**Who needs it and why**
- Chip makers running 200 mm wafers need an i-line (365 nm) wafer stepper: a machine that projects a reticle onto the wafer field by field, in a production clean room.
- We plan 120 machines a year.

**What it must do**
- Print 0.4 µm lines over fields of at least 20 x 20 mm, from the customer's 5:1 reticles.
- Expose 80 wafers an hour, loaded by an operator in cassettes.
- Hold the air round the optics and wafer at 23 °C within 0.1 °C.
- Keep floor and machine vibration away from the exposure.
- Touch wafers only from behind or at the edge.

**What it must fit**
- Wafers to SEMI M1: 200 mm across, 0.725 mm thick, notched.
- Open cassettes to SEMI E1: 25 slots at 6.35 mm pitch.
- Reticles to SEMI P1: 152 mm square, 6.35 mm thick, with a pellicle frame of 149 x 122 x 5 mm underneath.
- Supply: 208 V three-phase, at most 14 kW. Cooling water at 3 bar, compressed air at 6 bar, vacuum at -0.8 bar and exhaust suction are on site.

**Limits in working position**
- 3.3 m long, 2.2 m wide and 2.7 m high, over everything that sticks out.
- 5 t dry.

**Use and safety**
- The lamp burns out every 1500 hours or so. It must be changed from the rear, with the machine in place.
- An emergency stop is within reach at the front, the rear and one end, 1.0 to 1.9 m above the floor.
- Opening a door or cover stops the motion behind it. No lamp light reaches the operator.

---

**What 0.4 µm asks for**

Line width is about 0.6 × wavelength / aperture. An aperture of 0.55 gives 0.6 × 0.365 / 0.55 = 0.40 µm, with nothing in hand. I take 0.63, which gives 0.35 µm. The price is depth of focus: 0.365 / (2 × 0.63²) = ±0.46 µm, so every field must be focused and levelled.

Heat matters on the same scale. The four iron columns between stage and lens are 560 mm high, and 0.1 °C lengthens them by 560 × 10⁻⁵ × 0.1 = 0.56 µm. Height is therefore measured at the wafer. The optical heads hang from the lens plate on 160 mm Invar posts, which grow by only 0.02 µm.

Eighty wafers an hour is 45 s each. With about 70 fields of 22 mm and 12 s for the exchange, each field gets 0.47 s.

**Three structures that never touch**

One frame for everything would be shorter, but a 1.5 kW blower at 2850 rpm and a compressor would shake the lens. I split the machine in three:
- the exposure body, on four air isolators
- the chamber round it, on its own feet
- a cabinet with air conditioning, power and control

Soft sleeves join the air ducts across a 200 mm gap. For service the cabinet is freed from its floor anchors and rolls back, and I lay the machine out in that position, 700 mm apart. The isolators carry 4 × 900 = 3600 kg; the floating body is estimated at under 2.5 t. The pedestal's long tubes are open at both ends for a lift truck's forks.

**A stage whose height comes from the stone**

The obvious layout puts a y carriage on top of an x beam. With about 22 kg in mid-span, the 120 x 50 mm alumina beam would sag some 2 µm, four times the focus depth. So the slider floats on the granite itself; the beam guides and drives it, but does not carry it. Beam feet and slider run on 10 µm air films. Vacuum pockets hold them down; the slider's 100 x 140 mm pocket pulls 14,000 mm² × 0.08 MPa = 1120 N.

Two linear motors give 240 N in x. With roughly 45 kg moving, that is 5.3 m/s², and a 22 mm step at up to 300 mm/s takes 0.13 s. About 0.34 s per field is left for settling and exposure.

Travel is ±120 mm in y and -120 to 240 mm in x. The long side brings every point of the wafer under a microscope 130 mm from the lens axis, and reaches the loading place at 230 mm. The interferometer beams run at 731 and 743 mm, centred 14 mm below the wafer's face, so 1 µrad of tilt costs 14 nm before correction.

Above the slider, three voice coils focus over ±1 mm. Piezo screws tilt a gimbal on flexure pivots, and a flat servo turns the chuck. The lift pins have a voice coil of their own, so the mirrors stay in the beams during a wafer change.

**Thirty lens elements, three cells**

The elements come cemented in three groups, each set in a brass cell. A single barrel would need a 770 mm deep bore honed to fit them. I divide the iron barrel just above the lens plate and centre the halves on a 400 mm pilot, turned in one chucking with the bore. The cells stand 0.5 mm proud, so the cap clamps them and not the barrel.

**Folding the light path under the ceiling**

A straight illuminator over the reticle would need 1890 + 790 + 710 = 3390 mm for bench height, light path and lamp house. Two 45° mirrors lay it flat on an aluminium bench, with the lamp house hanging behind the lens. When docked, it reaches into a 600 mm wide recess between the cabinet's towers. A rear door opens on it.

The 2 kW lamp has its own exhaust duct. At 5 m³/min its air warms by at most 2000 / 100 = 20 °C; in the chamber's air the same heat would add over 3 °C.

**Two robots at two heights**

Wafers lie at 750 mm and reticles at 1750 mm. One arm for both would need nearly 1.4 m of lift, against 0.2 and 0.7 m for two, and would hold up the wafers. Two arms share links and servos. A prealigner finds the notch, and a separate hand carries the wafer 550 mm to the stage. The blades are alumina, 2.4 mm thick, and hold the wafer from behind. The reticle blade lifts by four pads outside the pellicle.

**Cool first, then reheat**

The air is cooled, reheated and filtered. At about 29 m³/min, 3 kW of heaters can lift it by roughly 5 °C, enough for fine control above the cooler.

**Making 120 a year**

- Cabinet and chamber are laser-cut, folded sheet on sawn tube. This needs no tools of its own, and most bends have inside radii of one thickness.
- Bed, lens plate, columns and bench stands are sand-cast grey iron. They have 1.5° draft and 5 mm of stock on their main machined faces; bed and lens plate are stress-relieved before machining.
- Most stage and robot parts are milled aluminium, with hard-anodised, lapped bearing faces.
- Isolators, lasers, interferometers, optics, linear motors, ball screw axes, servos, refrigeration units, filters and switchgear are bought.

**Order of assembly**

Weld and fit out the cabinet. Anchor the pedestal, then add isolators, bed, stone and stage. Columns, lens plate, lens, reticle bridge and illuminator follow, then the loaders. The chamber is lowered over the body and gets its covers and back panel. Last, dock, clamp the sleeves, let the temperature settle and calibrate.

**Check against the brief**

- 0.4 µm lines: 0.35 µm by aperture; to be tested. Lens tolerances are not yet worked out, and the stop is fixed.
- Field: designed for 22 x 22 mm; image quality to be tested.
- 80 wafers an hour: the time budget closes only if wafer change and alignment together take no more than 12 s, and settling and exposure 0.34 s a field. Neither is worked out yet; to be tested.
- 23 ±0.1 °C: to be tested.
- Vibration: separate structures and isolators; to be tested.
- Wafer contact from behind or at the edge: met. Blades, hand, pins and chucks touch the back, cassette slots the edge.
- Wafers, cassettes, reticles and pellicle: met. The cassette nests leave 0.4 mm of play on each side, the reticle nest is 152.8 mm wide, and the reticle blade's prongs stand 125 mm apart round the 122 mm frame.
- Length: met, 3.0 m, including the water couplings (110 mm) and code reader (90 mm). It is 3.23 m with the keyboard flap down and 3.28 m with a loading door open, under the 3.3 m allowed.
- Width and height: met, 1.93 m and 2.45 m.
- Mass: 4.2 t estimated, nearer 4.5 t when the pieces are summed; met on paper, to be weighed.
- Power: rated 12 kW against 14 kW, but not yet shown. Lamp, heaters and blower take 2 + 3 + 1.5 = 6.5 kW; compressor, pump, drives and electronics must be added up before release. Water, air, vacuum and exhaust use the site's supplies.
- Lamp change from the rear: met, through a door 532 mm wide. The shutter must be turned open first, since the lamp's upper end rises into its plane as it is lifted out of its mirror.
- Emergency stops: met, at 1.18, 1.60 and 1.72 m.
- Interlocks: met at the hinged doors and lift-off covers with drives behind them, whose switches stop those drives. Missed at screwed panels without a switch, such as the one before the blower. Before release, each of these with a drive behind it must get a switch that stops that drive, and the one before the blower also a lock that holds it shut for the wheel's run-down, which must be timed. The front doors also close the shutter but leave the lamp burning. Stray light is to be tested.

Weak spots: the three ceiling filters total 2.0 m², so four fifths of the air passes them at only 0.19 m/s, where I would like 0.3. That takes 2.0 × 0.3 × 60 = 36 m³/min through them instead of 23; a larger blower, or proof by particle counts that it isn't needed, is still open. The chamber's far roof collars stand 44 mm above the cabinet's, and their sleeves must take up that offset; the roof's rear edge, on which they would chafe, needs a rubber edging. The model still lacks this edging, as well as the panel switches and the blower panel's lock called for above.

design.py (build123d, millimetres) builds the pieces and their assembly, and ends with product, the parts list, where each made piece names the folder of its shop programs. Its other words: bodies: what moves as one, the first standing still; joins: how the copies of a body hold; joints: a tree, each at 0 in the pose drawn; stops: copies that meet at the end of a range; springs: their two ends; cables: drawn only; order: each copy with the way it comes from, and how far; show: about six seconds of the product at work; stands: false if it is held, hung or bolted down; mounted: what a wall, door or bench holds; in_place: wound, tied or threaded where it sits; yearly: how many are made in a year; spec: the ratings, loads, sizes and flows of such a product; drives: what moves each axis; tools: tool points with their payload; tolerances: datums, sizes and fits that matter, by piece. Part 1 of 13:

FILE: design.py
"""i-line wafer stepper for 200 mm wafers: machine cabinet, exposure body, loaders and chamber, standing undocked."""

from math import cos, radians, sin, sqrt

from build123d import *


# ---- Sheet and fastenings. A rectangle is (u0, u1, v0, v1) on its wall; holes are {diameter: places}.
FOIL = 1
SHEET = 2
DECK = 3
PLATE = 6
PANE = 3
GAP = 2  # round a flush panel
REBATE = 24  # of the seat frame behind a panel
SCREW_EDGE = 12
DOOR_DEPTH = 20
COLLAR_WALL = 1.5
CLEAR = {4: 4.5, 6: 6.6, 8: 9, 12: 13.5}
WIDE_CLEAR = 5.5  # for M4 in patterns over a metre long
RAIL_HOLE = 7  # for M6 at the far ends of a ball screw axis, ISO 273 coarse
HEAD = {4: 7, 6: 10, 8: 13, 12: 18}
NECK, NECK_HOLE, NECK_LENGTH = 22, 22.3, 14  # panel fittings, IEC 60947-5-1; gauges, valves, heaters, couplings and connectors have the same neck
LATCH_CUTOUT, LOCK_CUTOUT, BARB_ROOM = (26, 68), (20.4, 20.4), 32  # for snap-in fittings
LOCK_PLUG, CAM_WIDTH, CAM_REACH, CAM_DEPTH, CAM_PLAY = 14, 18, 42, (8, 10.5), 0.5
GRILLE_HOLE, GRILLE_PITCH = 9.5, 12
UNIT_FOOT, UNIT_EAR = 3, 24  # mounting flange of a bought unit
CENTRE = [(0, 0)]
FLIP = Rot(180, 0, 0)


# ---- Laying out


def span(size):
    return size if isinstance(size, tuple) else (-size / 2, size / 2)


def middle(rect):
    return (rect[0] + rect[1]) / 2, (rect[2] + rect[3]) / 2


def extent(rect):
    return rect[1] - rect[0], rect[3] - rect[2]


def inset(rect, by):
    return rect[0] + by, rect[1] - by, rect[2] + by, rect[3] - by


def around(point, width, height):
    return point[0] - width / 2, point[0] + width / 2, point[1] - height / 2, point[1] + height / 2


def grid(us, vs):
    return [(u, v) for u in us for v in vs]


def corners(u, v):
    return grid((-u, u), (-v, v))


def ring(diameter, count, start=0, about=(0, 0)):
    turns = [radians(start + 360 * k / count) for k in range(count)]
    return [(about[0] + diameter / 2 * cos(a), about[1] + diameter / 2 * sin(a)) for a in turns]


def shifted(points, places):
    return [(u + du, v + dv) for du, dv in places for u, v in points]


def reverse(points):
    """Places on the control wall, as they lie on its other side."""
    return [(-u, v) for u, v in points]


def within(rect, points):
    """The points as measured from the rectangle's middle."""
    return [(u - middle(rect)[0], v - middle(rect)[1]) for u, v in points]


def border(rect, across=2, up=2, edge=SCREW_EDGE):
    """Screws evenly spaced round a rectangle."""
    u0, u1, v0, v1 = inset(rect, edge)
    return [(u0 + (u1 - u0) * i / (across - 1), v0 + (v1 - v0) * k / (up - 1))
            for i in range(across) for k in range(up) if i in (0, across - 1) or k in (0, up - 1)]


def ears(size, place=(0, 0)):
    """The two screws of a bought unit of that size."""
    return shifted(grid([0], span(size[1] + UNIT_EAR)), [place])


def on(wall, point, out=0, turn=0):
    return wall.location * Pos(*point, out) * Rot(0, 0, turn)


def over(wall, rect, out=0):
    return on(wall, middle(rect), out)


def each(wall, points, out=0, turn=0):
    return [on(wall, point, out, turn) for point in points]


def behind(wall, points, out=-SHEET):
    return [place * FLIP for place in each(wall, points, out)]


def way(start, end, axes, *stations):
    """The corners of a line that runs along these axes in turn; the last leg on each axis goes to the end, the others to the stations."""
    points, stations = [tuple(start)], iter(stations)
    for k, axis in enumerate(axes):
        to = next(stations) if axis in axes[k + 1:] else tuple(end)["xyz".index(axis)]
        points.append(tuple(to if axis == other else value for other, value in zip("xyz", points[-1])))
    return [point for k, point in enumerate(points) if k == 0 or Vector(point) != Vector(points[k - 1])]


# ---- Cabinet: x from its rear to the docking face at 0, y from the near end
WIDTH, CABINET_DEPTH, CABINET_HEIGHT = 1900, 700, 2450
TOWER = 650
FAR_TOWER = WIDTH - TOWER
SILL, BASE_THICK = 80, 8
BASE_TOP = SILL + BASE_THICK
NEAR_SEAM, FAR_SEAM, SEAM = 1990, 2120, 1
EAVES = CABINET_HEIGHT - SHEET
BAY_SETBACK, BAY_TOP = 87, 590
WALL = 2 * SHEET  # face frame and seat frame
BACK = WALL - CABINET_DEPTH
DOOR_BACK = BACK + DOOR_DEPTH
POST = (30, 30, 2)
POST_X = (BACK + POST[0] / 2, -WALL - POST[0] / 2)
NEAR_POST_Y = (WALL + POST[0] / 2, TOWER - SHEET - POST[0] / 2)
FAR_POST_Y = (FAR_TOWER + SHEET + POST[0] / 2, WIDTH - WALL - POST[0] / 2)
NEAR_POSTS = grid(POST_X, NEAR_POST_Y)
FAR_POSTS = [(POST_X[0] + DOOR_DEPTH, FAR_POST_Y[0]), *grid(POST_X, FAR_POST_Y)[1:]]

FLOOR = Plane.XY
END = Plane.XZ  # u = x
DOCK = Plane.YZ  # u = y
REAR = Plane((-CABINET_DEPTH, 0, 0), (0, -1, 0), (-1, 0, 0))  # u = -y
FAR_END = Plane((0, WIDTH, 0), (-1, 0, 0), (0, 1, 0))  # u = -x
NEAR_CHEEK, FAR_CHEEK, BAY = END.offset(SHEET - TOWER), END.offset(-FAR_TOWER), DOCK.offset(-BAY_SETBACK)

BASE = (BACK, -WALL, WALL, WIDTH - WALL)
CABINET_FEET = grid((-645, -62), (68, WIDTH - 68))
CASTERS = [*grid((-548, -150), (40, WIDTH - 40)), *grid([-660], (700, 1200))]
NEAR_PLAN = (BACK, -SHEET, WALL, TOWER - SHEET)
FAR_PLAN = (BACK, -WALL, FAR_TOWER + SHEET, WIDTH - WALL)

# Near end
END_FRAME, END_TOP_FRAME = (-CABINET_DEPTH, 0, SILL, NEAR_SEAM - SEAM), (-CABINET_DEPTH, 0, NEAR_SEAM, EAVES)
END_SEAT, END_TOP_SEAT = (SHEET - CABINET_DEPTH, -SHEET, SILL, NEAR_SEAM), (SHEET - CABINET_DEPTH, -SHEET, NEAR_SEAM, EAVES)
END_CLEAR = (-660, -40)
FILTER_OPENING = (*END_CLEAR, 2030, 2410)
BLOWER_OPENING = (*END_CLEAR, 1500, 1950)
COOLER_OPENING = (*END_CLEAR, 1135, 1460)
MIXING_OPENING = (*END_CLEAR, 750, 1095)
POWER_OPENING, LOW_DOOR = (END_CLEAR[0], -328, 120, 710), (-298, END_CLEAR[1], 120, 710)
END_OPENINGS = [BLOWER_OPENING, COOLER_OPENING, MIXING_OPENING, POWER_OPENING, LOW_DOOR]
STOP_NOTCH, BLANK_NOTCH = (-133, -40, 1135, 1233), (-208, -40, 750, 883)
END_STOP = middle(STOP_NOTCH)
BLANKING_PLATE = (-202, -54, 802, 879)
COOLER_PANEL_SCREWS = [(u, v) for u, v in border(COOLER_OPENING, 3, 3) if u < STOP_NOTCH[0] or v > STOP_NOTCH[3]]
MIXING_PANEL_SCREWS = [(u, v) for u, v in border(MIXING_OPENING, 3, 3) if u < BLANK_NOTCH[0] or v > BLANK_NOTCH[3]] + [(-220, 872)]
END_SCREWS = [*border(BLOWER_OPENING, 3, 3), *COOLER_PANEL_SCREWS, *MIXING_PANEL_SCREWS, *border(POWER_OPENING, 3, 3), *border(BLANKING_PLATE)]
NOTCH_SCREWS = grid((-194, -50), [763])
END_BLANKS = [*grid([-680], (613, 1093, 1532, 1572)), *grid((-645, -350, -55), [94])]
END_TOP_BLANKS = [*grid([-680], (2014, 2054)), *grid((-585, -545, -82, -42), [2430])]
LOW_LATCHES, LOW_LOCK = grid((-251, -87), [648]), (-169, 668)
DOOR_GRILLE, DOOR_GRILLE_FIELD, SWITCH_WINDOW = (-223, -51, 164, 600), (-201, -73, 188, 578), (-276, -228, 310, 458)
DOOR_GRILLE_SCREWS = border(DOOR_GRILLE, 2, 3, 9)
LOW_DOOR_REBATE, PANE_LAP = 12, 8

# Far end
FAR_END_FRAME, FAR_END_TOP_FRAME = (0, CABINET_DEPTH, SILL, FAR_SEAM - SEAM), (0, CABINET_DEPTH, FAR_SEAM, EAVES)
FAR_END_SEAT, FAR_END_TOP_SEAT = (SHEET, CABINET_DEPTH - SHEET, SILL, FAR_SEAM), (SHEET, CABINET_DEPTH - SHEET, FAR_SEAM, EAVES)
RELAY_OPENING = (-608, -40, 1710, 1950)  # on the rear; its panel and the blower's serve this end too
PLENUM_OPENING, RACK_OPENING, PUMP_OPENING = around((350, 2285), *extent(RELAY_OPENING)), (40, 660, 595, 2080), around((350, 340), *extent(BLOWER_OPENING))
PLENUM_SCREWS, PUMP_SCREWS = border(PLENUM_OPENING, 3, 2), border(PUMP_OPENING, 3, 3)
FAR_END_SCREWS = [*border(RACK_OPENING, 2, 4), *border(PUMP_OPENING)]
FAR_MID_SCREWS = [point for point in PLENUM_SCREWS + PUMP_SCREWS if point not in border(PLENUM_OPENING) + border(PUMP_OPENING)]

# Docking face, near tower
NEAR_SKIN, NEAR_TOP_SKIN = (SHEET, TOWER, SILL, NEAR_SEAM - SEAM), (SHEET, TOWER, NEAR_SEAM, EAVES)
UPPER_BRANCH, LOWER_BRANCH, LARGE_RETURN = (504, 1594), (522, 1485), (167, 920)
PORT_BOX, PORT_BOX_DEPTH = (185, 295, 1031, 1153), 80
SMALL_PORT, LARGE_PORT = (36, 1125), (36, 1062)  # x, z
BRANCH_BOX, BRANCH_BOX_DEPTH = (395, 485, 624, 862), 128
BRANCH_SIDE, BRANCH_PORTS = (0, BRANCH_BOX_DEPTH, *BRANCH_BOX[2:]), grid([68], (685, 803))  # x, z
BRANCH_SCREWS = [(460, z) for _, z in BRANCH_PORTS]
INTAKE_GRILLE, INTAKE_FIELD = (200, 611, 135, 527), (270, 548, 295, 471)
POWER_LOOM, SIGNAL_LOOM, FAR_LOOM = grid((55, 225), [790]), grid((100, 180), [790]), grid((1480, 1700), [400])  # gland and parking socket
LOOMS, LOOM_END, SOCKET_FLOOR = [POWER_LOOM, SIGNAL_LOOM, FAR_LOOM], 24, 8
DOCK_SEAL = (6, 14, 100, 2285)
NEAR_DAMPER, NEAR_OUTLETS, NEAR_KNOBS = (292, 620, 2252, 2438), grid((392, 545), [2340]), grid((316, 462, 602), [2272])
SENSOR_PLATE, SENSOR_PORT, SENSOR_SOCKET = (4, 272, 2290, 2446), (101, 2378), (215, 2326)
SENSOR_PLATE_SCREWS = [(20, 2300), (235, 2397), (101, 2408), (101, 2348)]
LEDGE, LEDGE_Z, NEAR_LEDGE, FAR_LEDGE = 30, 2275, (57, 289), (1742, 1860)

# Docking face, recess and far tower
MANIFOLD, MANIFOLD_DEPTH, RETURNS = (740, 1190, 200, 355), 45, grid((820, 968, 1116), [277])
FAR_SKIN, FAR_TOP_SKIN = (FAR_TOWER, WIDTH - SHEET, SILL, FAR_SEAM - SEAM), (FAR_TOWER, WIDTH - SHEET, FAR_SEAM, EAVES)
FAR_SEAT = (FAR_TOWER + WALL, WIDTH - WALL, 790, FAR_SEAM)
CABLE_OPENING, CABLE_SLOT = (1304, 1862, 1088, 2092), (1497, 1653, 1088, 1277)
CURTAIN = (CABLE_SLOT[0] - 12, CABLE_SLOT[1] + 12, CABLE_SLOT[2] + 1, CABLE_SLOT[3] + 12)
FAR_SKIN_SEAM = (1275, 1875, 814, 816)
HOSE_HOLES, HOSE_WINDOW = grid([1352], (553, 743)), (1352, 646)
SHELF_Y, SHELF_TOP, SHELF_REACH, SHELF_LIP, SHELF_KNEE, SHELF_LEG = (1282, 1502), 1083, 178, 28, 82, 147
DUCT_BOX_PLAN, DUCT_BOX_Z = [(0, 0), (58, 0), (150, 100), (150, 365), (0, 365)], (465, 605)
DUCT_BOX_Y, DUCT_BOX_PORTS, DUCT_BOX_VENT, DUCT_BOX_TAPS = 1457, grid([74], (133, 288)), (30, 30), grid((170, 200, 250), [57])
FAR_DAMPER, FAR_OUTLETS, FAR_KNOBS = (1292, 1688, 2222, 2430), grid((1386, 1564), [2314]), grid((1312, 1475, 1655), [2240])
NEAR_STRIP_Z, NEAR_STRIP_STEPS = (828, 1654), [(42, 1467, 1654), (32, 1326, 1467), (22, 1202, 1326)]  # reach, from, to
FAR_STRIP_Z = (792, 1656)
NEAR_STRIP_SCREWS = grid(NEAR_POST_Y[1:], (845, 1227, 1609))
FAR_STRIP_SCREWS = grid(FAR_POST_Y[:1], (820, 1056, 1086, 1628))
NEAR_CHEEK_WALL, NEAR_TOP_CHEEK = (BACK, -SHEET, SILL, NEAR_SEAM), (BACK, -SHEET, NEAR_SEAM, EAVES)
FAR_CHEEK_WALL, FAR_TOP_CHEEK = (BACK, -SHEET, SILL, FAR_SEAM), (BACK, -SHEET, FAR_SEAM, EAVES)
CHEEK_FOOT = (BACK, -BAY_SETBACK - SHEET, SILL, BASE_TOP)
RACK_WINDOW, CHEEK_COVER, CHEEK_PORT = (-640, -34, 818, 2085), (-400, -38, 610, 812), (-135, 765)
LAMP_AIR_NOTCH, LAMP_AIR_PLATE, LAMP_AIR_PORT = (-400, -159, FAR_SEAM, 2272), (-415, -144, FAR_SEAM + DECK, 2287), (-240, 2195)
ROOF, ROOF_LIP = (-CABINET_DEPTH, 0, 0, WIDTH), 14

# Rear
REAR_FRAME, REAR_TOP_FRAME = (SHEET - WIDTH, -SHEET, SILL, FAR_SEAM - SEAM), (SHEET - WIDTH, -SHEET, NEAR_SEAM, EAVES)
REAR_SEAT, REAR_TOP_SEAT = (WALL - WIDTH, -WALL, SILL, FAR_SEAM), (WALL - WIDTH, -WALL, NEAR_SEAM, EAVES)
LOWER_STEP, UPPER_STEP = (-TOWER - SEAM, 0, NEAR_SEAM - SEAM, FAR_SEAM), (-WIDTH, -TOWER, NEAR_SEAM, FAR_SEAM)
REAR_FILTER_OPENING, DUCT_OPENING, EXHAUST_OPENING = (-495, -40, 2030, 2410), (-1615, -652, 2160, 2410), (-1860, -1650, 2222, 2410)
REAR_TOP_OPENINGS = [REAR_FILTER_OPENING, DUCT_OPENING, EXHAUST_OPENING]
REAR_TOP_SCREWS = [*border(REAR_FILTER_OPENING, 3, 3), *border(DUCT_OPENING, 5, 2), *border(EXHAUST_OPENING)]
REAR_BLANKS = grid((-1608, -1568, -1127, -1087), [2428])
CONTROL_OPENING, CONTROL_DOOR = (-310, -40, 965, 1666), (-602, -309, 965, 1666)
REAR_STOP, STOP_HOLE, STOP_LUG = (-462, 1604), 82, (-510, -414, 1556, 1650)
CONTROL_HINGES, PULL_Z = grid([CONTROL_DOOR[0]], (1004, 1612)), (1158, 1458)
GAUGE_BAY, GAUGE_BAY_DEPTH, PORT_BAY, PORT_BAY_DEPTH = (-598, -40, 790, 938), 40, (-598, -40, 698, 764), 14
GAUGES, REGULATORS = grid((-401, -331, -261, -191, -121), [884]), grid((-260, -122), [820])
AIR_VALVE, AIR_INLET = (-191, 820), (-545, 884)
GAUGE_PLATE, GAUGE_PLATE_NOTCH = (-434, -86, 794, 914), (-434, -294, 794, 851)
SERVICE_PORTS = grid((-530, -380, -224), [724])
BREAKER_OPENING, BREAKER_BOX, BREAKER_BOX_DEPTH = (-602, -40, 200, 694), (-598, -48, 235, 572), 30
BREAKER_HANDLES = grid((-535, -390), [498])
GUARD_WIDTH, GUARD_HEIGHT, GUARD_DEPTH, GUARD_FOOT = 130, 112, 64, 16
GUARD_PLACE = (-398, 482)
GUARD_SCREWS = grid(span(GUARD_WIDTH + GUARD_FOOT + 2), [0])
DRAIN_PORTS, WATER_PORT = grid((-510, -450, -395), [112]), (-325, 112)
LAMP_DOOR, INNER_RACK_DOOR, OUTER_RACK_DOOR = (-1204, -672, 595, 2038), (-1537, -1204, 595, 2085), (-1860, -1537, 595, 2085)
REAR_DOORS = [LAMP_DOOR, INNER_RACK_DOOR, OUTER_RACK_DOOR]
LAMP_VENTS, LAMP_VENT = grid((-1072, -814), [1240]), 120
LAMP_LOCK, RACK_LOCK = (-1171, 1440), (-1247, 1440)
LAMP_LATCH, INNER_LATCH, OUTER_LATCH = (-1156, 1360), (-1279, 1360), (-1626, 1360)
METER_WINDOW, METER_PANE = (-1842, -1776, 634, 712), (-1794, 716)
HINGE_BARREL, PIANO_BARREL, PIANO_KNUCKLE, PIANO_COUNT = 8, 15, 51, 28
PIANO_STRAP, PIANO_STRAPS = (25, 75), grid([0], span(985))
BUTT_HINGE = (22, 3, 10)  # length and number of its knuckles, width of a leaf
HINGE_OUT, PIANO_OUT = HINGE_BARREL / 2 + 0.5, PIANO_BARREL / 2 + 0.5
LAMP_HINGE, FOLD_HINGE = (LAMP_DOOR[1], middle(LAMP_DOOR)[1]), (INNER_RACK_DOOR[0], middle(INNER_RACK_DOOR)[1])
RACK_HINGE = (OUTER_RACK_DOOR[0], FOLD_HINGE[1])
CHILLER_OPENING, COOLANT_OPENING = (-1208, -655, 112, 550), (-1860, -1207, 112, 550)
SIGHT_WINDOW, RESET_WINDOW = (-1176, -1012, 254, 350), (-844, -692, 460, 520)
VALVE_WINDOW, LEVEL_SLOT = (-1788, -1587, 259, 455), (-1440, -1414, 430, 524)
REAR_PANELS = [RELAY_OPENING, CONTROL_OPENING, CONTROL_DOOR, BREAKER_OPENING, CHILLER_OPENING, COOLANT_OPENING]
REAR_SCREWS = [*border(RELAY_OPENING, 3, 2), *border(CONTROL_OPENING, 2, 3), *border(BREAKER_OPENING), *border(CHILLER_OPENING), *border(COOLANT_OPENING, 3, 2)]

# Inside the cabinet
MIXING_DECK, COOLER_DECK, BLOWER_DECK, FILTER_DECK, RACK_DECK = 753, 1138, 1413, 2073, 815
RAIL_Z = (MIXING_DECK - DECK - POST[0] / 2, COOLER_DECK - DECK - POST[0] / 2, 1480)
PARTITION_X = -558
PARTITION = (WALL, TOWER - SHEET, MIXING_DECK, NEAR_SEAM - DECK)
BREAKER_PLATE = (60, 610, BASE_TOP, MIXING_DECK - DECK)
AIR_PLAN = (PARTITION_X, *NEAR_PLAN[1:])
RISER, RETURN_DUCT = (-260, -80, 480, TOWER - SHEET), (-250, -BAY_SETBACK - SHEET, 190, 365)
CROSS_DUCT_X, CROSS_DUCT_Z, CROSS_WINDOW = -430, 2125, (-680, -440, 2165, 2432)
DRAIN_PAN, DRAIN_PAN_DEPTH, PAN_DRAIN, SPIGOT, SPIGOT_LENGTH = (-470, -140, 60, 610), 30, (-440, 450), (14, 1), 124
DRAIN_PAN_Z, PAN_LEGS = 847, [(-390, 200), (-220, 200), (-305, 460)]  # the legs are the same short posts as the library's
COIL, COIL_HEIGHT, FIN, FIN_PITCH, FINS = (-305, 290), 100, 0.3, 2.5, 170
COIL_WIDTH, COIL_LENGTH = 300, FIN_PITCH * (FINS - 1) + FIN
COIL_TUBE, COIL_TUBE_WALL, COIL_LIFT = 15.88, 0.8, 6  # 5/8 inch, EN 12735
COIL_PITCH, COIL_ROWS, HAIRPINS, HAIRPIN, RETURN_LEG = 50, 50, 6, 452, 21
COIL_COLUMNS = [COIL_PITCH * (k - (HAIRPINS - 1) / 2) for k in range(HAIRPINS)]
COIL_TUBES = shifted(grid(COIL_COLUMNS, span(COIL_ROWS)), [(0, COIL_HEIGHT / 2)])
COIL_FOOT_SCREWS = corners(2 * COIL_PITCH, COIL_LENGTH / 2 + 16)
HEATER_TAB, HEATER_Y, HEATERS = 100, 550, grid((-420, -325, -230), [1345])
BLOWER = Plane((-300, 290, 1780), (1, 0, 0), (0, -1, 0))  # on the impeller's axis, at the motor cheek
SCROLL_WIDTH, SCROLL_RADII, SCROLL_STEP, SCROLL_THROAT = 150, (145, 165, 185), 10, 20
FLANGE_THICK = 8
SCROLL_TOP = NEAR_SEAM - DECK - FLANGE_THICK - BLOWER.origin.Z
SCROLL_CHEEK = (-165, 205, -185, SCROLL_TOP)
BLOWER_OUTLET = (BLOWER.origin.X + SCROLL_THROAT, BLOWER.origin.X + SCROLL_RADII[2] + SCROLL_STEP, BLOWER.origin.Y - SCROLL_WIDTH, BLOWER.origin.Y)
BLOWER_FLANGE, BLOWER_BOLT_LINE = inset(BLOWER_OUTLET, -32), inset(BLOWER_OUTLET, -20)
BLOWER_BOLTS, BLOWER_TAPS = (grid(x, BLOWER_BOLT_LINE[2:]) for x in ((BLOWER_OUTLET[0], BLOWER_BOLT_LINE[1]), (BLOWER_BOLT_LINE[0], BLOWER_OUTLET[1])))
WHEEL, WHEEL_EYE, WHEEL_BACK, VANES, VANE_WIDTH, VANE_CHORD, VANE_ANGLE = 250, 190, 14, 24, 128, 36, 45
GUARD_SLOT, GUARD_WEB = 9, 2
MOTOR_BOLTS, INLET_SCREWS, MOTOR_SHAFT, KEY = ring(115, 4, 45), ring(280, 4, 45), 24, (8, 15)  # IEC 90 B14; key width, height over the axis
HUB, HUB_FLANGE, HUB_Z, KEYWAY, LEAD_IN = 48, 72, (-6, 33), KEY[1] + 0.3, 1
NEAR_TOP_BOLTS, FAR_TOP_BOLTS = grid((-520, -80), (70, 580)), grid((-620, -80), (1330, 1820))
CHEMICAL_FILTER, LAMP_SUPPLY, BREAKER, COOLANT_UNIT = (540, 520, 150), (190, 330, 400), (90, 150, 100), (380, 400, 360)
CONDENSER, COMPRESSOR, CONTROLLER = (130, 400, 170), (180, 180, 360), (186, 200, 100)
LAMP_SUPPLY_AT, COOLANT_UNIT_AT, CONDENSER_AT, COMPRESSOR_AT, CONTROLLER_AT = (-172, 284), (-440, 1560), (-335, 930), (-520, 930), (-455, 1280)
CONTROL_WALL = REAR.offset(-CABINET_DEPTH - PARTITION_X + DECK)
RACK_Y, RACK_X, RACK_TOP, RACK_ANGLE = (1290, 1790), (-630, -42), 2052, (25, 3)  # 450 clear between the uprights, IEC 60297
RACK_WALL = END.offset(SHEET - RACK_Y[0])
RACK_SIDE = (-625, -56, 845, RACK_TOP)
RACK_SIDE_SCREWS = grid((-610, -62), (860, 1180, 1610, 2040))
RACK_TIE_HOLES = grid([9], (830, 895, 1000, 1155, 1850, 2040))
RACK_SLOT, RACK_SLOTS = (48, 7), grid([-106 - 54 * k for k in range(5)], [1833 + 12.8 * k for k in range(16)])
RACK_DUCT, RACK_DUCT_DEPTH = (-200, -90, 1090, 1145), 100
RACK_DUCT_LID = (*RACK_DUCT[:2], RACK_WALL.origin.Y - RACK_DUCT_DEPTH, RACK_WALL.origin.Y)
CRATE, CRATE_Z = (420, 446, 266), (1000, 1300, 1600)
CRATE_FRONT = REAR.offset(-CABINET_DEPTH - RACK_X[0])
CRATES, CRATE_SCREWS = grid([-sum(RACK_Y) / 2], CRATE_Z), corners(232.5, 95)

# Ducts. The stage duct leads filtered air down to the branches; lamp, rack and amplifier air leave by the exhaust room.
STAGE_DUCT = (-66, -SHEET, 385, 590)
STAGE_DUCT_BACK = (*STAGE_DUCT[2:], 618, NEAR_SEAM - DECK)
STAGE_DUCT_BORE, STAGE_DUCT_NOTCH = inset(STAGE_DUCT, 2 * DECK), (STAGE_DUCT[0], 0, *STAGE_DUCT[2:])
FRESH_AIR, FRESH_AIR_HOLE, UPSTAND = (-110, 320), 75, 10  # a seal-welded collar keeps water on the deck off the lamp supply
EXHAUST_AT, EXHAUST_RISER, EXHAUST_BRANCH, BRANCH_HOLE = (middle(RACK_DUCT)[0], 1735), (100, 100, 2), (90, 50, 2), 38
EXHAUST_BORE, BRANCH_HOLES = around(EXHAUST_AT, 88, 88), grid(span(BRANCH_HOLE + 6), middle(RACK_DUCT)[1:])
COLLECTOR, COLLECTOR_DEPTH = (1467, 1812, 440, 720), 205
LAMP_DUCT, BULKHEAD_Y = (-315, -165, FAR_SEAM + DECK, 2255), 1642
BULKHEAD = (BACK, -SHEET, FAR_SEAM + DECK, EAVES)
VENT_GUARD, VENT_HOLE, VENT_PITCH = (-1144, -742, 1168, 1312), 7, 10

# Refrigerant circuit, R-407C, 5 and 16 bar. A section is (diameter, wall, radius of its bends).
SUCTION_LINE, DISCHARGE_LINE, LIQUID_LINE = (18, 1, 30), (12, 1, 30), (10, 1, 25)
COOLER_LINE, RETURN_BEND = (COIL_TUBE, COIL_TUBE_WALL, COIL_ROWS / 2), (14, 1, COIL_PITCH / 2)
SOCKET, BRAZE_GAP = 10, 0.1
COIL_MOUTH = Plane((COIL[0], COIL[1] + 230, COOLER_DECK + COIL_LIFT + COIL_HEIGHT / 2), (1, 0, 0), (0, -1, 0))
RETURN_BENDS = [(x + COIL_PITCH / 2, COIL_ROWS * (k % 2 - 0.5)) for k, x in enumerate(COIL_COLUMNS[:-1])]
COIL_INLET, COIL_OUTLET = (on(COIL_MOUTH, (x, COIL_ROWS / 2), SOCKET).position for x in COIL_COLUMNS[::HAIRPINS - 1])
VALVE_REACH, VALVE_DROP, DRIER_Z = 56, 40, (560, 700)
LIQUID_AT, SUCTION_AT = (COIL_INLET.X, COIL_INLET.Y + VALVE_REACH), (COMPRESSOR_AT[0], 594)
PIPE_HOLES, PIPE_WINDOW = {12: [LIQUID_AT], 18: [SUCTION_AT]}, (-400, -270, 115, 260)
RISER_FOOT, ELBOW_FOOT = DRIER_Z[1] - SOCKET, COOLER_DECK + 12
SUCTION_PORT, COMPRESSOR_BOX, STUB = (-120, 280), ((-120, -60), 110, (180, 260)), 20  # the port by its y and z
CONDENSER_AXIS = CONDENSER[2] - CONDENSER[0] / 2
CONDENSER_END, LIQUID_PORT, WATER_STUBS = -CONDENSER[1] / 2 - STUB, CONDENSER_AXIS - 45, grid((-30, 30), [CONDENSER_AXIS + 20])
DISCHARGE_WAY = way((*COMPRESSOR_AT, BASE_TOP + COMPRESSOR[2] + STUB - SOCKET), (*CONDENSER_AT, BASE_TOP + CONDENSER[2] + STUB - SOCKET), "zyxyz", 540, CONDENSER_AT[1] + 145)  # the loop takes the compressor's shaking
LIQUID_WAY = way((CONDENSER_AT[0], CONDENSER_AT[1] + CONDENSER_END + SOCKET, BASE_TOP + LIQUID_PORT), (*LIQUID_AT, DRIER_Z[0] + SOCKET), "yxz")
ELBOW_WAY = way(COIL_OUTLET, (*SUCTION_AT, ELBOW_FOOT), "yxz")
SUCTION_WAY = way((*SUCTION_AT, RISER_FOOT + SOCKET), (COMPRESSOR_AT[0], COMPRESSOR_AT[1] + SUCTION_PORT[0] + SOCKET, BASE_TOP + SUCTION_PORT[1]), "zy")
HOSE_ARCH, LEAK_DRAIN = (295, 485, BASE_TOP, 165), (-630, 390)
SPLASH_SCREWS = grid([-650], (HOSE_ARCH[0] - 13, HOSE_ARCH[1] + 13))
WEEP_HOLES, VALVE_HATCH = shifted(grid(COIL_COLUMNS, [250]), [COIL]), (-550, -150, 1135, 1420)
COMPRESSOR_FEET, RUBBER_MOUNT = corners(78, 78), (25, 9)
LAGGING, LAGGING_FOOT = 36, SUCTION_WAY[-1][2] + SUCTION_LINE[2]

# Instruments behind the rear windows, each on a hanger
HANGER, HANGER_TAPS, HANGER_PORT = (-25, 25, -190, 0), grid([0], (-98, -139)), (0, -166)
SWITCH_HANGER = Plane((-635, -middle(RESET_WINDOW)[0], BAY_TOP - SHEET), REAR.x_dir, REAR.z_dir)
METER_HANGER = Plane((-635, -middle(METER_WINDOW)[0], RACK_DECK - DECK), REAR.x_dir, REAR.z_dir)
HOSE_HANGER = Plane((-45, HOSE_WINDOW[0], RACK_DECK - DECK), DOCK.x_dir, DOCK.z_dir)
DOOR_HANGER = Plane((BACK + HANGER[1], 360, 1100))
HANGER_LUG = (-DOOR_HANGER.origin.Y + 40, -DOOR_HANGER.origin.Y - HANGER[2], DOOR_HANGER.origin.Z - 2 * PLATE, DOOR_HANGER.origin.Z + PLATE)
PRESSURE_SWITCH, HOUR_METER, COOLANT_STUBS = (130, 56, 48), (56, 56, 50), grid((110, 150), [-175])

# Switchgear on the breaker plate and the partition. Each unit is a rectangle on the control wall.
CONTROL_X = CONTROL_WALL.origin.X
HAT_RAIL, HAT_RAIL_LENGTH = (35, 27, 7.5), 460  # TH 35, IEC 60715
POWER_ROW, STARTER_ROW, RELAY_ROW = 280, 1580, 1840
HAT_RAILS = grid([-328], (POWER_ROW, STARTER_ROW, RELAY_ROW))
HAT_RAIL_SCREWS = grid(span(HAT_RAIL_LENGTH - 60), [0])
BREAKERS, CONTROLLER_FACE = [around(handle, *BREAKER[:2]) for handle in BREAKER_HANDLES], around(CONTROLLER_AT, *CONTROLLER[:2])
MAINS_TERMINALS, SIGNAL_TERMINALS = around((-524, POWER_ROW), 64, 60), around((-165, RELAY_ROW), 120, 50)
CONTACTORS = [around((u, POWER_ROW), 55, 122) for u in (-462, -322)]  # air conditioner, exposure side
BRANCH_BREAKERS = [around(point, 54, 85) for point in (*grid((-131, -245, -188), [POWER_ROW]), (-305, STARTER_ROW), (-525, RELAY_ROW))]  # lamp, rack, chamber, heaters, control
STARTERS = [around((u, STARTER_ROW), 45, 150) for u in (-135, -190, -245)]  # compressor, coolant pump, blower
HEATER_RELAY, CONTROL_SUPPLY = around((-390, STARTER_ROW), 90, 100), around((-455, RELAY_ROW), 60, 125)
BOARD, BOARD_THICK, BOARD_OUT, BOARD_PLUGS, PLUG_INSET = around((-325, RELAY_ROW), 160, 100), 1.6, 24, (-57, -19, 19, 57), 9
BREAKER_SHAFT, SHAFT_REACH = 8, 76
MAINS_INLET, EARTH_STUD = (-130, 178), (-585, 190)  # the inlet is low on the rear, outside the splash guard
COOLER_PROBE, AIRFLOW_SWITCH = (-170, 1275), (-510, 1465)
TROUGH, TROUGH_SLOT, TROUGH_PITCH, TROUGH_FOOT = (50, 50, 1100), 34, 50, 875
GROMMET, NEAR_RISE, FAR_RISE, BAY_RUN, RACK_RISE = 50, (CONTROL_X - 35, 70), (CONTROL_X - 35, 586), (CONTROL_X - 35, 555), (-70, 1420)
PASSES = [(330, 1460), (280, 1345), (150, 795)]  # through the partition: blower, heaters, looms
PROBE_RISE = (-650, 240)
AIR_COUPLING, LAMP_CONNECTOR = (-635, 670), (-330, 670)  # on the near cheek
TUBE_RISE, TUBE_EYE = (AIR_COUPLING[0], 470), 24
DOOR_SWITCH, SWITCH_GAP = ((-17.3, 26.7), 16, (0, 18)), 0.3
SWITCH_REACH = DOOR_SWITCH[0][1] + SWITCH_GAP
LAMP_SWITCH, RACK_SWITCH = (DOOR_DEPTH + SWITCH_REACH - CABINET_DEPTH, 1160), (SHEET + SWITCH_REACH - CABINET_DEPTH, 1330)
CONTROL_SWITCH, LID_EYE = (RACK_SWITCH[0], 345), (-620, LAMP_SWITCH[1])


# ---- Exposure body: x and y from the optical axis, z from the floor
AXIS = Plane.XY.shift_origin((1350, WIDTH / 2, 0))
WAFER, WAFER_THICK, WAFER_PLANE = 200, 0.725, 750  # SEMI M1
RETICLE, RETICLE_THICK, RETICLE_PLANE = 152, 6.35, 1750  # SEMI P1
PELLICLE = (149, 122, 5)  # the frame under a reticle, for which blade, case and chuck leave room
AIR_GAP = 0.01  # of the air bearings; cheeks and yaw guides are screwed down against a shim of this thickness
DRAFT, CAST_ROOT, CAST_STOCK = 1.5, 8, 5

# Pedestal and frame. The long beams are the fork pockets under the chamber's front.
PEDESTAL_BEAM, FORK_TUBE, PAD, PAD_THICK = (200, 120, 8), (300, 120, 6), (200, 370), 20
PEDESTAL_Z, PEDESTAL_TOP = PAD_THICK + PEDESTAL_BEAM[1] / 2, PAD_THICK + PEDESTAL_BEAM[1]
PAN_TOP = PEDESTAL_TOP + SHEET
LEG_X, LEG_Y = 450, 520
LEGS = corners(LEG_X, LEG_Y)
FORK_Y, LONG_BEAM_X, CROSS_BEAM_X = 435, (-600, 1180), (-LEG_X, LEG_X, 750, 1030)
FORK_INSIDE, FORK_OUTSIDE = (FORK_Y + y for y in span(FORK_TUBE[0]))
OUTRIGGER_X, OUTRIGGER_LENGTH, LASHING_HOLE = (CROSS_BEAM_X[2], LONG_BEAM_X[1] - PEDESTAL_BEAM[0] / 2), 300, (25, 75)
ISOLATOR_PADS, ANCHORS = corners(LEG_X, FORK_Y), grid((-45, 45), [168])  # both outside the long beam, where a spanner reaches them
FLOOR_PADS = [*ISOLATOR_PADS, *grid([sum(OUTRIGGER_X) / 2], span(2 * FORK_Y))]
ISOLATOR_Z, ISOLATOR_HEIGHT, ISOLATOR_FLANGE, ISOLATOR_BOLTS = PEDESTAL_TOP + PAD_THICK, 150, 26, [(-82, -82), (82, 82)]
BED_SIZE, BED_Z = (1150, 1280, 130), ISOLATOR_Z + ISOLATOR_HEIGHT
BED_TOP = BED_Z + BED_SIZE[2]
COLUMN_HEIGHT, COLUMN_FLANGE, COLUMN_BOLTS = 560, 25, corners(98, 70)
LENS_PLATE_SIZE, LENS_PLATE_Z = (1150, 1280, 120), BED_TOP + COLUMN_HEIGHT
LENS_PLATE_TOP = LENS_PLATE_Z + LENS_PLATE_SIZE[2]
LASER, LASER_AT = (110, 360, 140), (-470, 0)
COLUMN, COLUMN_CORE, COLUMN_FOOT, SLING_HOLE, SLING_Z, SEAT_RISE = 160, 112, (230, 200), 50, 420, 4
BED_EYES, LENS_PLATE_EYES = corners(338, 390), corners(250, 190)

# Wafer stage
STONE_X, STONE_WIDTH, STONE_THICK, STONE_BOLTS = (-300, 420), 830, 80, [(-270, -200), (-270, 200), (380, 0)]
STONE_TOP = BED_TOP + STONE_THICK
X_TRAVEL, Y_TRAVEL, FOCUS_TRAVEL, TILT_TRAVEL, THETA_TRAVEL = (-120, 240), (-120, 120), (-1, 1), (-0.5, 0.5), (-2, 2)
LOAD_X = 230  # wafers are changed here; all work ends 10 or more short of the bumpers
FOOT_SIZE, FOOT_Y, BEAM_SIZE = (240, 60, 35), 300, (120, 660, 50)
BEAM_Z = STONE_TOP + FOOT_SIZE[2]
BEAM_TOP = BEAM_Z + BEAM_SIZE[2]
FOOT_BOLTS, FEET_Y = grid((-38, 38), [0]), grid([0], span(2 * FOOT_Y))
GUIDE_SIZE, GUIDE_BOLTS = (690, 80, 55), grid((-310, 0, 310), [0])
GUIDE_Y = BEAM_SIZE[1] / 2 + GUIDE_SIZE[1] / 2
GUIDES = grid([sum(X_TRAVEL) / 2], span(2 * (GUIDE_Y + AIR_GAP)))
TRACK_SECTION, TRACK_BACK, MAGNET, POLE_PITCH, POLES = (78, 15), 8, (24, 54), 28, 8
TRACK_LENGTH, TRACK_BOLTS = POLE_PITCH * POLES, corners(70, 33)[::3]
X_TRACKS, Y_TRACKS = grid((0, -TRACK_LENGTH, TRACK_LENGTH), [0]), grid([0], span(TRACK_LENGTH))  # butted, and longer than travel and forcer together
GUIDE_TAPS = shifted(TRACK_BOLTS, X_TRACKS)
FORCER, FORCER_BOLTS = (160, 60, 14), grid((-40, 40), [0])
SLIDER, SOLE_THICK, CHEEK_HEIGHT, SADDLE_THICK, SLIDER_BOLTS = (200, 260), 25, 90, 15, corners(80, 110)
SADDLE_Z = STONE_TOP + SOLE_THICK + CHEEK_HEIGHT
SADDLE_TOP = SADDLE_Z + SADDLE_THICK
ORIFICE, GALLERY_Z, PRELOAD_DEPTH, FEED_GROOVE = 0.15, 8, 1, (1.5, 0.3)  # at 4.5 bar the 22 orifices pass about 16 Nl/min
JET, JET_LENGTH, JET_POCKET = 2, 2, 0.05  # seat of a restrictor, and how far it lies under the face
FOOT_GALLERY, FOOT_PADS, FOOT_PAD, FOOT_PRELOAD, YAW_ORIFICES = 20, grid((-80, 80), [0]), 56, (70, 48), grid((-70, 70), [GALLERY_Z])
SOLE_PRELOAD, CHEEK_RISERS, CHEEK_ORIFICES = (100, 140), corners(70, 94), (20, 50)
FOOT_JETS, SOLE_JETS = shifted(FOOT_PADS, [(0, -FOOT_GALLERY)]), grid((-60, 0, 60), span(2 * CHEEK_RISERS[-1][1]))
CHEEK_JETS = grid(span(2 * CHEEK_RISERS[-1][1]), CHEEK_ORIFICES)
FOOT_SEATS, CHEEK_SEATS = [on(AXIS, point, STONE_TOP, turn) for point, turn in zip(FEET_Y, (0, 180))], [on(AXIS, (0, 0), STONE_TOP + SOLE_THICK, turn) for turn in (0, 180)]
RESTRICTORS = [*[seat * jet for seat in FOOT_SEATS for jet in each(FLOOR, FOOT_JETS, FEED_GROOVE[1]) + behind(END, YAW_ORIFICES, FOOT_SIZE[1] / 2 - JET_POCKET)],
               *[AXIS.location * jet for jet in each(FLOOR, SOLE_JETS, STONE_TOP + AIR_GAP + JET_POCKET)],
               *[seat * jet for seat in CHEEK_SEATS for jet in each(DOCK, CHEEK_JETS, BEAM_SIZE[0] / 2 + AIR_GAP + JET_POCKET)]]
JUNCTION, BEAM_JUNCTION, SLIDER_JUNCTION, SERVO_EYE = (40, 40, 20), (0, 335), (70, 0), (18, -12)
BUMPER, BRACKET_THICK = 30, 12
CHEEK_SCREW_SEAT, FORCER_SCREW_SEAT, Y_FORCER_BOLTS = 8, 12, [(y, x) for x, y in FORCER_BOLTS]
X_BUMPERS = grid((X_TRAVEL[0] - (FOOT_SIZE[0] + BUMPER) / 2, X_TRAVEL[1] + (FOOT_SIZE[0] + BUMPER) / 2), span(2 * FOOT_Y))
Y_BUMPER = Y_TRAVEL[1] + (SLIDER[1] + BUMPER) / 2
INSERT, STONE_INSERTS = (15.9, 24), [*shifted(GUIDE_BOLTS, GUIDES), *X_BUMPERS]
LIFTERS, LIFTER_HEIGHT, LIFT_TRAVEL = [(0, -105), (-50, 100), (50, 100)], 28, (-8, 1)
RAM, LIFT_CASE, LIFT_RAM, LIFT_EAR, LIFT_BOLTS = 16, 44, 34, 8, grid([0], (-50, 50))
RAM_BOLTS, RAM_DOWELS, DOWEL = corners(11, 11)[::3], corners(11, 11)[1:3], 5
DIAMOND = [(2.5, 2.5), (-1.5, 1.5), (-2.5, -2.5), (1.5, -1.5)]  # its lands stand across the line of the two dowels
FOCUS_Z, FOCUS_THICK = SADDLE_TOP + LIFTER_HEIGHT, 10
GIMBAL_Z, GIMBAL, GIMBAL_BORE, GIMBAL_HEIGHT, GIMBAL_GAP = 700, 186, 146, 16, 0.5
FLEXURE, FLEXURE_HALF, FLEXURE_SEAT = 7.94, 12, 8  # 5/16 inch
SPRING, SPRING_WIRE, SPRING_FREE, SPRING_FITTED, SPRING_POCKET = 8, 1, 18.5, 12, 8.5  # 32 N
FOCUS_PLATE, FOCUS_LUG = (220, 250), 30
PIEZO_RADIUS, PIEZO_LENGTH = 83, 20
X_PIEZO, Y_PIEZO = (0, PIEZO_RADIUS), ring(2 * PIEZO_RADIUS, 1, 45)[0]
X_SPRING, Y_SPRING = (0, -PIEZO_RADIUS), ring(2 * PIEZO_RADIUS, 1, 190)[0]  # the second also bears the overhang of the x mirror
TABLE, TABLE_Z, BAR_MIRROR = 270, (12, 24), (280, 25, 25)
TABLE_X = (TABLE / 2 - BAR_MIRROR[0] - BAR_MIRROR[1] - GIMBAL_GAP, TABLE / 2)
# The pins have a lifter of their own, so that the table and its mirrors stay in the beams while wafers are changed.
PIN_CIRCLE, PIN_RING, PIN_TRAVEL = 110, (14, 4), (0, 8)
LIFT_PINS, PIN_LIFTER, PIN_RING_Z = ring(PIN_CIRCLE, 3, 60), ring(PIN_CIRCLE, 1, 210)[0], FOCUS_Z + LIFT_TRAVEL[1] - PIN_TRAVEL[1]
LIFT_PIN_Z, PIN_THREAD = (PIN_RING_Z, WAFER_PLANE - 1.5), 8
SERVO, SERVO_HEIGHT, SERVO_BORE, CASE_BOLTS, ROTOR_BOLTS, UNDER_HEAD = 80, 36, 14, ring(64, 3), ring(36, 3), 4.5
CHUCK, CHUCK_THICK, STAGE_MARK, STAGE_MARK_AT = 204, 14, 30, (-88, -100)
SENSOR_POST, POST_DIAMETER, AIMING_MOUNT, MOUNT_COLLAR = 160, 36, (50, 40), 20
SENSOR_TOP, EYE_DROP, GRAZING, OBJECTIVE_X = LENS_PLATE_Z - SENSOR_POST - AIMING_MOUNT[1], 63, 8, 130
LASER_BEAM = AIMING_MOUNT[1] + EYE_DROP
FOCUS_RADIUS = 235

INTERFEROMETERS, FOCUS_SENSORS, MICROSCOPE = [(-340, 0), *grid((0, OBJECTIVE_X), [340])], ring(2 * FOCUS_RADIUS, 2, 135), (230, 0)
BENDERS = grid((LASER_AT[0], INTERFEROMETERS[0][0]), [INTERFEROMETERS[1][1]])  # the second one splits the beam
SENSORS = [*INTERFEROMETERS, *FOCUS_SENSORS, MICROSCOPE, *BENDERS]

# Projection lens, 5:1, and reticle stage
BARREL, BARREL_BORE, LENS_FLANGE, LENS_FLANGE_THICK, LENS_BOLT_SEAT = 340, 300, 480, 40, 25
LENS_NOSE_Z, CELL_Z, CELL_HEIGHT, CELLS, ELEMENT, CELL_SEAT = 775, 870, 256.5, 3, 240, 90
LENS_TOP, STACK_PROUD = CELL_Z + CELLS * CELL_HEIGHT, 0.5  # the cap bears on the cells, not on the barrel
LENS_BOLTS, BARREL_BOLTS, CAP_BOLTS, SPANNER_HOLE = ring(446, 3), ring(372, 6, 30), ring(320, 3), 2.5
BARREL_PILOT, PILOT_FLOOR, LENS_EYES, CELL_RODS, PUPIL, PUPIL_Z = 400, 34, ring(446, 3, 60), ring(286, 3), 213.4, 1064.6
CELL_PLAY, PILOT_PLAY, CELL_LAND = 0.08, 0.03, 25
GROUP_FLANGE, GROUP_LEDGE, GROUP_VENT, GROUP_VENTS, NOSE = 272, 258, 7, ring(ELEMENT + 9, 12), (54, 25)
GROUP_SEATS = [CELL_Z + CELL_HEIGHT * k + CELL_SEAT for k in reversed(range(CELLS))]
# Glasses for the i-line: index at 365 nm, and its change for each nm
FLUOR_CROWN, BARIUM_CROWN, LIGHT_FLINT, FLINT = (1.50404, -0.000152), (1.62743, -0.000228), (1.61928, -0.0004), (1.66635, -0.0005)
# Thirty spherical elements in three groups, from the reticle down: aperture 0.63, field 22 x 22, telecentric on both sides, wavefront within 0.04 waves rms.
# A row is (air before it, radius, half its polished width, thickness, radius, half its polished width, glass); a face that bulges toward the light has a positive radius.
PRESCRIPTION = [
    [(113, 258.735, 96, 22.8, 4610.9, 96, BARIUM_CROWN),
     (0.8, 174.344, 93, 23.8, 491.88, 91, BARIUM_CROWN),
     (0.8, 203.123, 87, 16.7, 463.389, 85, BARIUM_CROWN),
     (0.8, 238.816, 81, 22.7, -1056.47, 78, FLUOR_CROWN),
     (2.3, -912.75, 76, 11.7, 103.257, 62, FLINT),
     (13.5, 191.188, 61, 10.3, 111.232, 57, LIGHT_FLINT),
     (29.2, -170.397, 56, 10, 151.171, 58, FLUOR_CROWN),
     (35.3, -101.042, 60, 11.3, -1203.24, 72, BARIUM_CROWN)],
    [(16.9, -509.34, 82, 23.7, -157.098, 85, BARIUM_CROWN),
     (0.8, 3722, 95, 26.6, -245.342, 97, BARIUM_CROWN),
     (0.8, 500.04, 101, 28.7, -393.725, 101, BARIUM_CROWN),
     (0.8, 227.869, 95, 24.5, 2946.06, 93, BARIUM_CROWN),
     (11.9, 155.406, 79, 19, 110.812, 69, FLUOR_CROWN),
     (36.4, -270.394, 67, 10.8, 123.092, 62, FLUOR_CROWN),
     (39.4, -113.858, 62, 10.8, -171.304, 66, LIGHT_FLINT),
     (15.4, -99.689, 67, 12.2, 69843.4, 82, FLINT),
     (7.6, -12832.6, 88, 40.5, -142.317, 93, FLUOR_CROWN),
     (0.8, -513.1, 101, 19.8, -224.671, 103, BARIUM_CROWN)],
    [(0.8, 411.466, 110, 31.3, -578.52, 111, BARIUM_CROWN),
     (0.8, -155825.5, 111, 23.5, -341.533, 111, FLUOR_CROWN),
     (9, -254.492, 110, 15, -551.93, 113, FLINT),
     (0.8, 504.08, 114, 20.5, -2394.6, 113, FLUOR_CROWN),
     (0.8, 223.618, 110, 30.5, 1576.56, 108, BARIUM_CROWN),
     (0.8, 135.425, 94, 30.5, 308.132, 89, BARIUM_CROWN),
     (18.5, 835.17, 81, 12.1, 83.625, 64, FLINT),
     (18.6, 142.459, 64, 12.2, 254.774, 62, LIGHT_FLINT),
     (0.8, 219.91, 62, 22.6, -239.389, 60, FLUOR_CROWN),
     (6.3, -200.207, 55, 9.8, 250.713, 51, FLINT),
     (0.8, 104.835, 49, 9.8, 160.355, 48, FLINT),
     (0.8, 78.361, 45, 22.1, -804.69, 42, FLUOR_CROWN)],
]
BRIDGE_POSTS, BRIDGE_Z, BRIDGE_THICK, BRIDGE_SEAT = corners(230, 300), 1670, 30, 21
BRIDGE_TOP = BRIDGE_Z + BRIDGE_THICK
BRIDGE_PLAN = [(-280, -350), (280, -350), (420, -70), (420, 70), (280, 350), (-280, 350)]
RETICLE_TABLE, RETICLE_TABLE_THICK, RETICLE_SPIGOT, RETICLE_BORE, RETICLE_CHUCK = 300, 18, 200, 165, 245
RETICLE_CHUCK_BOLTS, INDEX_NOTCH = ring(189, 3, 90), (5, 6)
RETICLE_SUCTION, RETICLE_GROOVE, RETICLE_NEST, NEST_RELIEF, SPIGOT_DEPTH = 200, 3.5, (RETICLE + 0.8, 2), 8, 8
PELLICLE_ROOM = (PELLICLE[1] + 4, PELLICLE[2] + 2)
THETA_ARM, THETA_BLOCK_BOLTS, THETA_BEARING = (24, 180), grid([0], (-18, 18)), 216
(THETA_BLOCK, SPRING_BLOCK), THETA_SPLIT = grid((-23, 23), THETA_ARM[1:]), 6.5
XY_PLATFORM, XY_RIM, XY_FLOOR, XY_HEIGHT, XY_EAR, RETICLE_TRAVEL = (-125, 125, -125, 207), 11, 3, 16, 8, (-1, 1)
XY_BOLTS, XY_TOP = grid((-160, 160), (-110, 130)), BRIDGE_TOP + XY_HEIGHT
RETICLE_TABLE_Z, THETA_Z = XY_TOP + 1, XY_TOP + RETICLE_TABLE_THICK / 2
RETICLE_TABLE_TOP = RETICLE_TABLE_Z + RETICLE_TABLE_THICK
CHANGER_RADIUS, ADAPTER_THICK, CHANGER_THICK, SUCKER = 350, 10, 10, 10
CHANGER = AXIS.shift_origin(AXIS.origin + Vector(CHANGER_RADIUS, 0)).offset(BRIDGE_TOP)
SPINDLE_BASE = LIFTER_HEIGHT + ADAPTER_THICK
SPINDLE_TOP = SPINDLE_BASE + SERVO_HEIGHT
SUCKERS = shifted(corners(68, 68), grid([0], span(2 * CHANGER_RADIUS)))
HAND_VALVE = (30, 24, 22)

# Illuminator. Relay and condenser image the blades' opening of 60 on the reticle as 112, and the turret's stop in the pupil of the projection lens.
# The four stops give a partial coherence of 0.7 to 0.3. Zoom, relay and condenser lenses are of the barium crown; the relay is measured from the blades.
RELAY = [(14.1, 111, 48, 15.5, -878.2, 47, BARIUM_CROWN),
         (24.7, -60, 46, 29.2, -77.7, 55, BARIUM_CROWN),
         (1, 82.8, 53, 14.2, 162.6, 52, BARIUM_CROWN),
         (50.2, 49.9, 35, 19, 32, 26, BARIUM_CROWN),
         (12.8, 42.9, 25, 12.2, -428.1, 23, BARIUM_CROWN),
         (7.1, -48.9, 20, 6, 70.6, 22, BARIUM_CROWN),
         (10.6, -392.7, 28, 19.6, -43.4, 32, BARIUM_CROWN)]
BENCH_X, BENCH_WIDTH, BENCH_Z, BENCH_THICK = (-960, 170), 400, 1860, 30
BENCH = AXIS.offset(BENCH_Z + BENCH_THICK)
BEAM_HEIGHT, LAMP_X = 150, -790
STANDS, STAND_BOLTS, STAND_TOP_BOLTS, BENCH_POSTS = grid([-460], (-170, 170)), grid([0], (-36, 36)), grid((-70, 70), [0]), grid([-230], (-170, 170))
STAND_FOOT, STAND_WEB, STAND_HEIGHT, STAND_WINDOWS = (200, 100), 30, BENCH_Z - LENS_PLATE_TOP, [around((0, z), 120, 170) for z in (160, 370, 580)]
HOUSING_WIDTH, HOUSING_WALL, CONDENSER_LENS, LENS_SEAT, LENS_EDGE, LOCK_RING = 280, 40, 200, 12, 14, 210
HOUSING_BOLTS, HOUSING_FLOOR, HOUSING_BOSS, HOUSING_ROOT, MIRROR_PAD = grid((-110, 90), (-110, 110)), 24, 230, 4, 44
HOUSING_CHEEK, HOUSING_WINDOW, WINDOW_CORNER = 14, [(-96, 54), (58, 54), (-96, 208)], 14
LENS_STEPS = ((CONDENSER_LENS - 14, 0), (CONDENSER_LENS + 0.1, LENS_SEAT), (LOCK_RING, LENS_SEAT + LENS_EDGE - 2), (HOUSING_BOSS + 4, HOUSING_WALL))
SEAT_RUN_OUT = HOUSING_WALL + 12  # each seat's facing cut breaks cleanly through the mouth of the other's thread
LOCK_RING_BORE = [(97, 12), (97, 10), (93, 9), (93, 0)]
HOUSINGS = [on(BENCH, (0, 0)), on(BENCH, (LAMP_X, 0), 0, 180)]
HOUSING_SEATS = [Pos(0, 0, 0), Pos(-BEAM_HEIGHT, 0, BEAM_HEIGHT) * Rot(0, 90, 0)]
MIRROR_SEAT, FOLD_MIRROR, CLIP_X, CLIP_DROP = Pos(0, 0, BEAM_HEIGHT) * Rot(0, 45, 0), (300, 274, 15), 100, 14
CLIPS = [MIRROR_SEAT * Rot(0, 0, turn) * Pos(x, HOUSING_WIDTH / 2, 0) for turn in (0, 180) for x in (-CLIP_X, CLIP_X)]
HOLDER_X, HOLDER_THICK, HOLDER_BORE, HOLDER_BOLTS = (-620, -508, -385, -300), 30, 130, grid([0], (-60, 60))  # fly's eye, two zoom lenses, nose of the relay
PICK_OFF_X, PICK_OFF, PICK_OFF_RIM = -446.5, (116, 96), 4
HOLDER_SEAT = -10
TURRET_WINDOW, MASK_WINDOW = 72, 84
OPTIC_SEATS = [on(BENCH, (x + HOLDER_SEAT, 0), BEAM_HEIGHT) * DOCK.location for x in HOLDER_X]
TURRET_X, TURRET_OFFSET, UPRIGHT_THICK, STOP_SIZES = -532, 75, 16, (48, 41, 31, 21)
TURRET = Plane(BENCH.origin + Vector(TURRET_X - UPRIGHT_THICK / 2, TURRET_OFFSET, BEAM_HEIGHT), (0, -1, 0), (-1, 0, 0))
MASK_X, MASK_OPEN, MASK_STEP, MINI_SLIDE, MINI_SLIDE_AT = -360, 30, 1.3, (90, 30, 14), 100
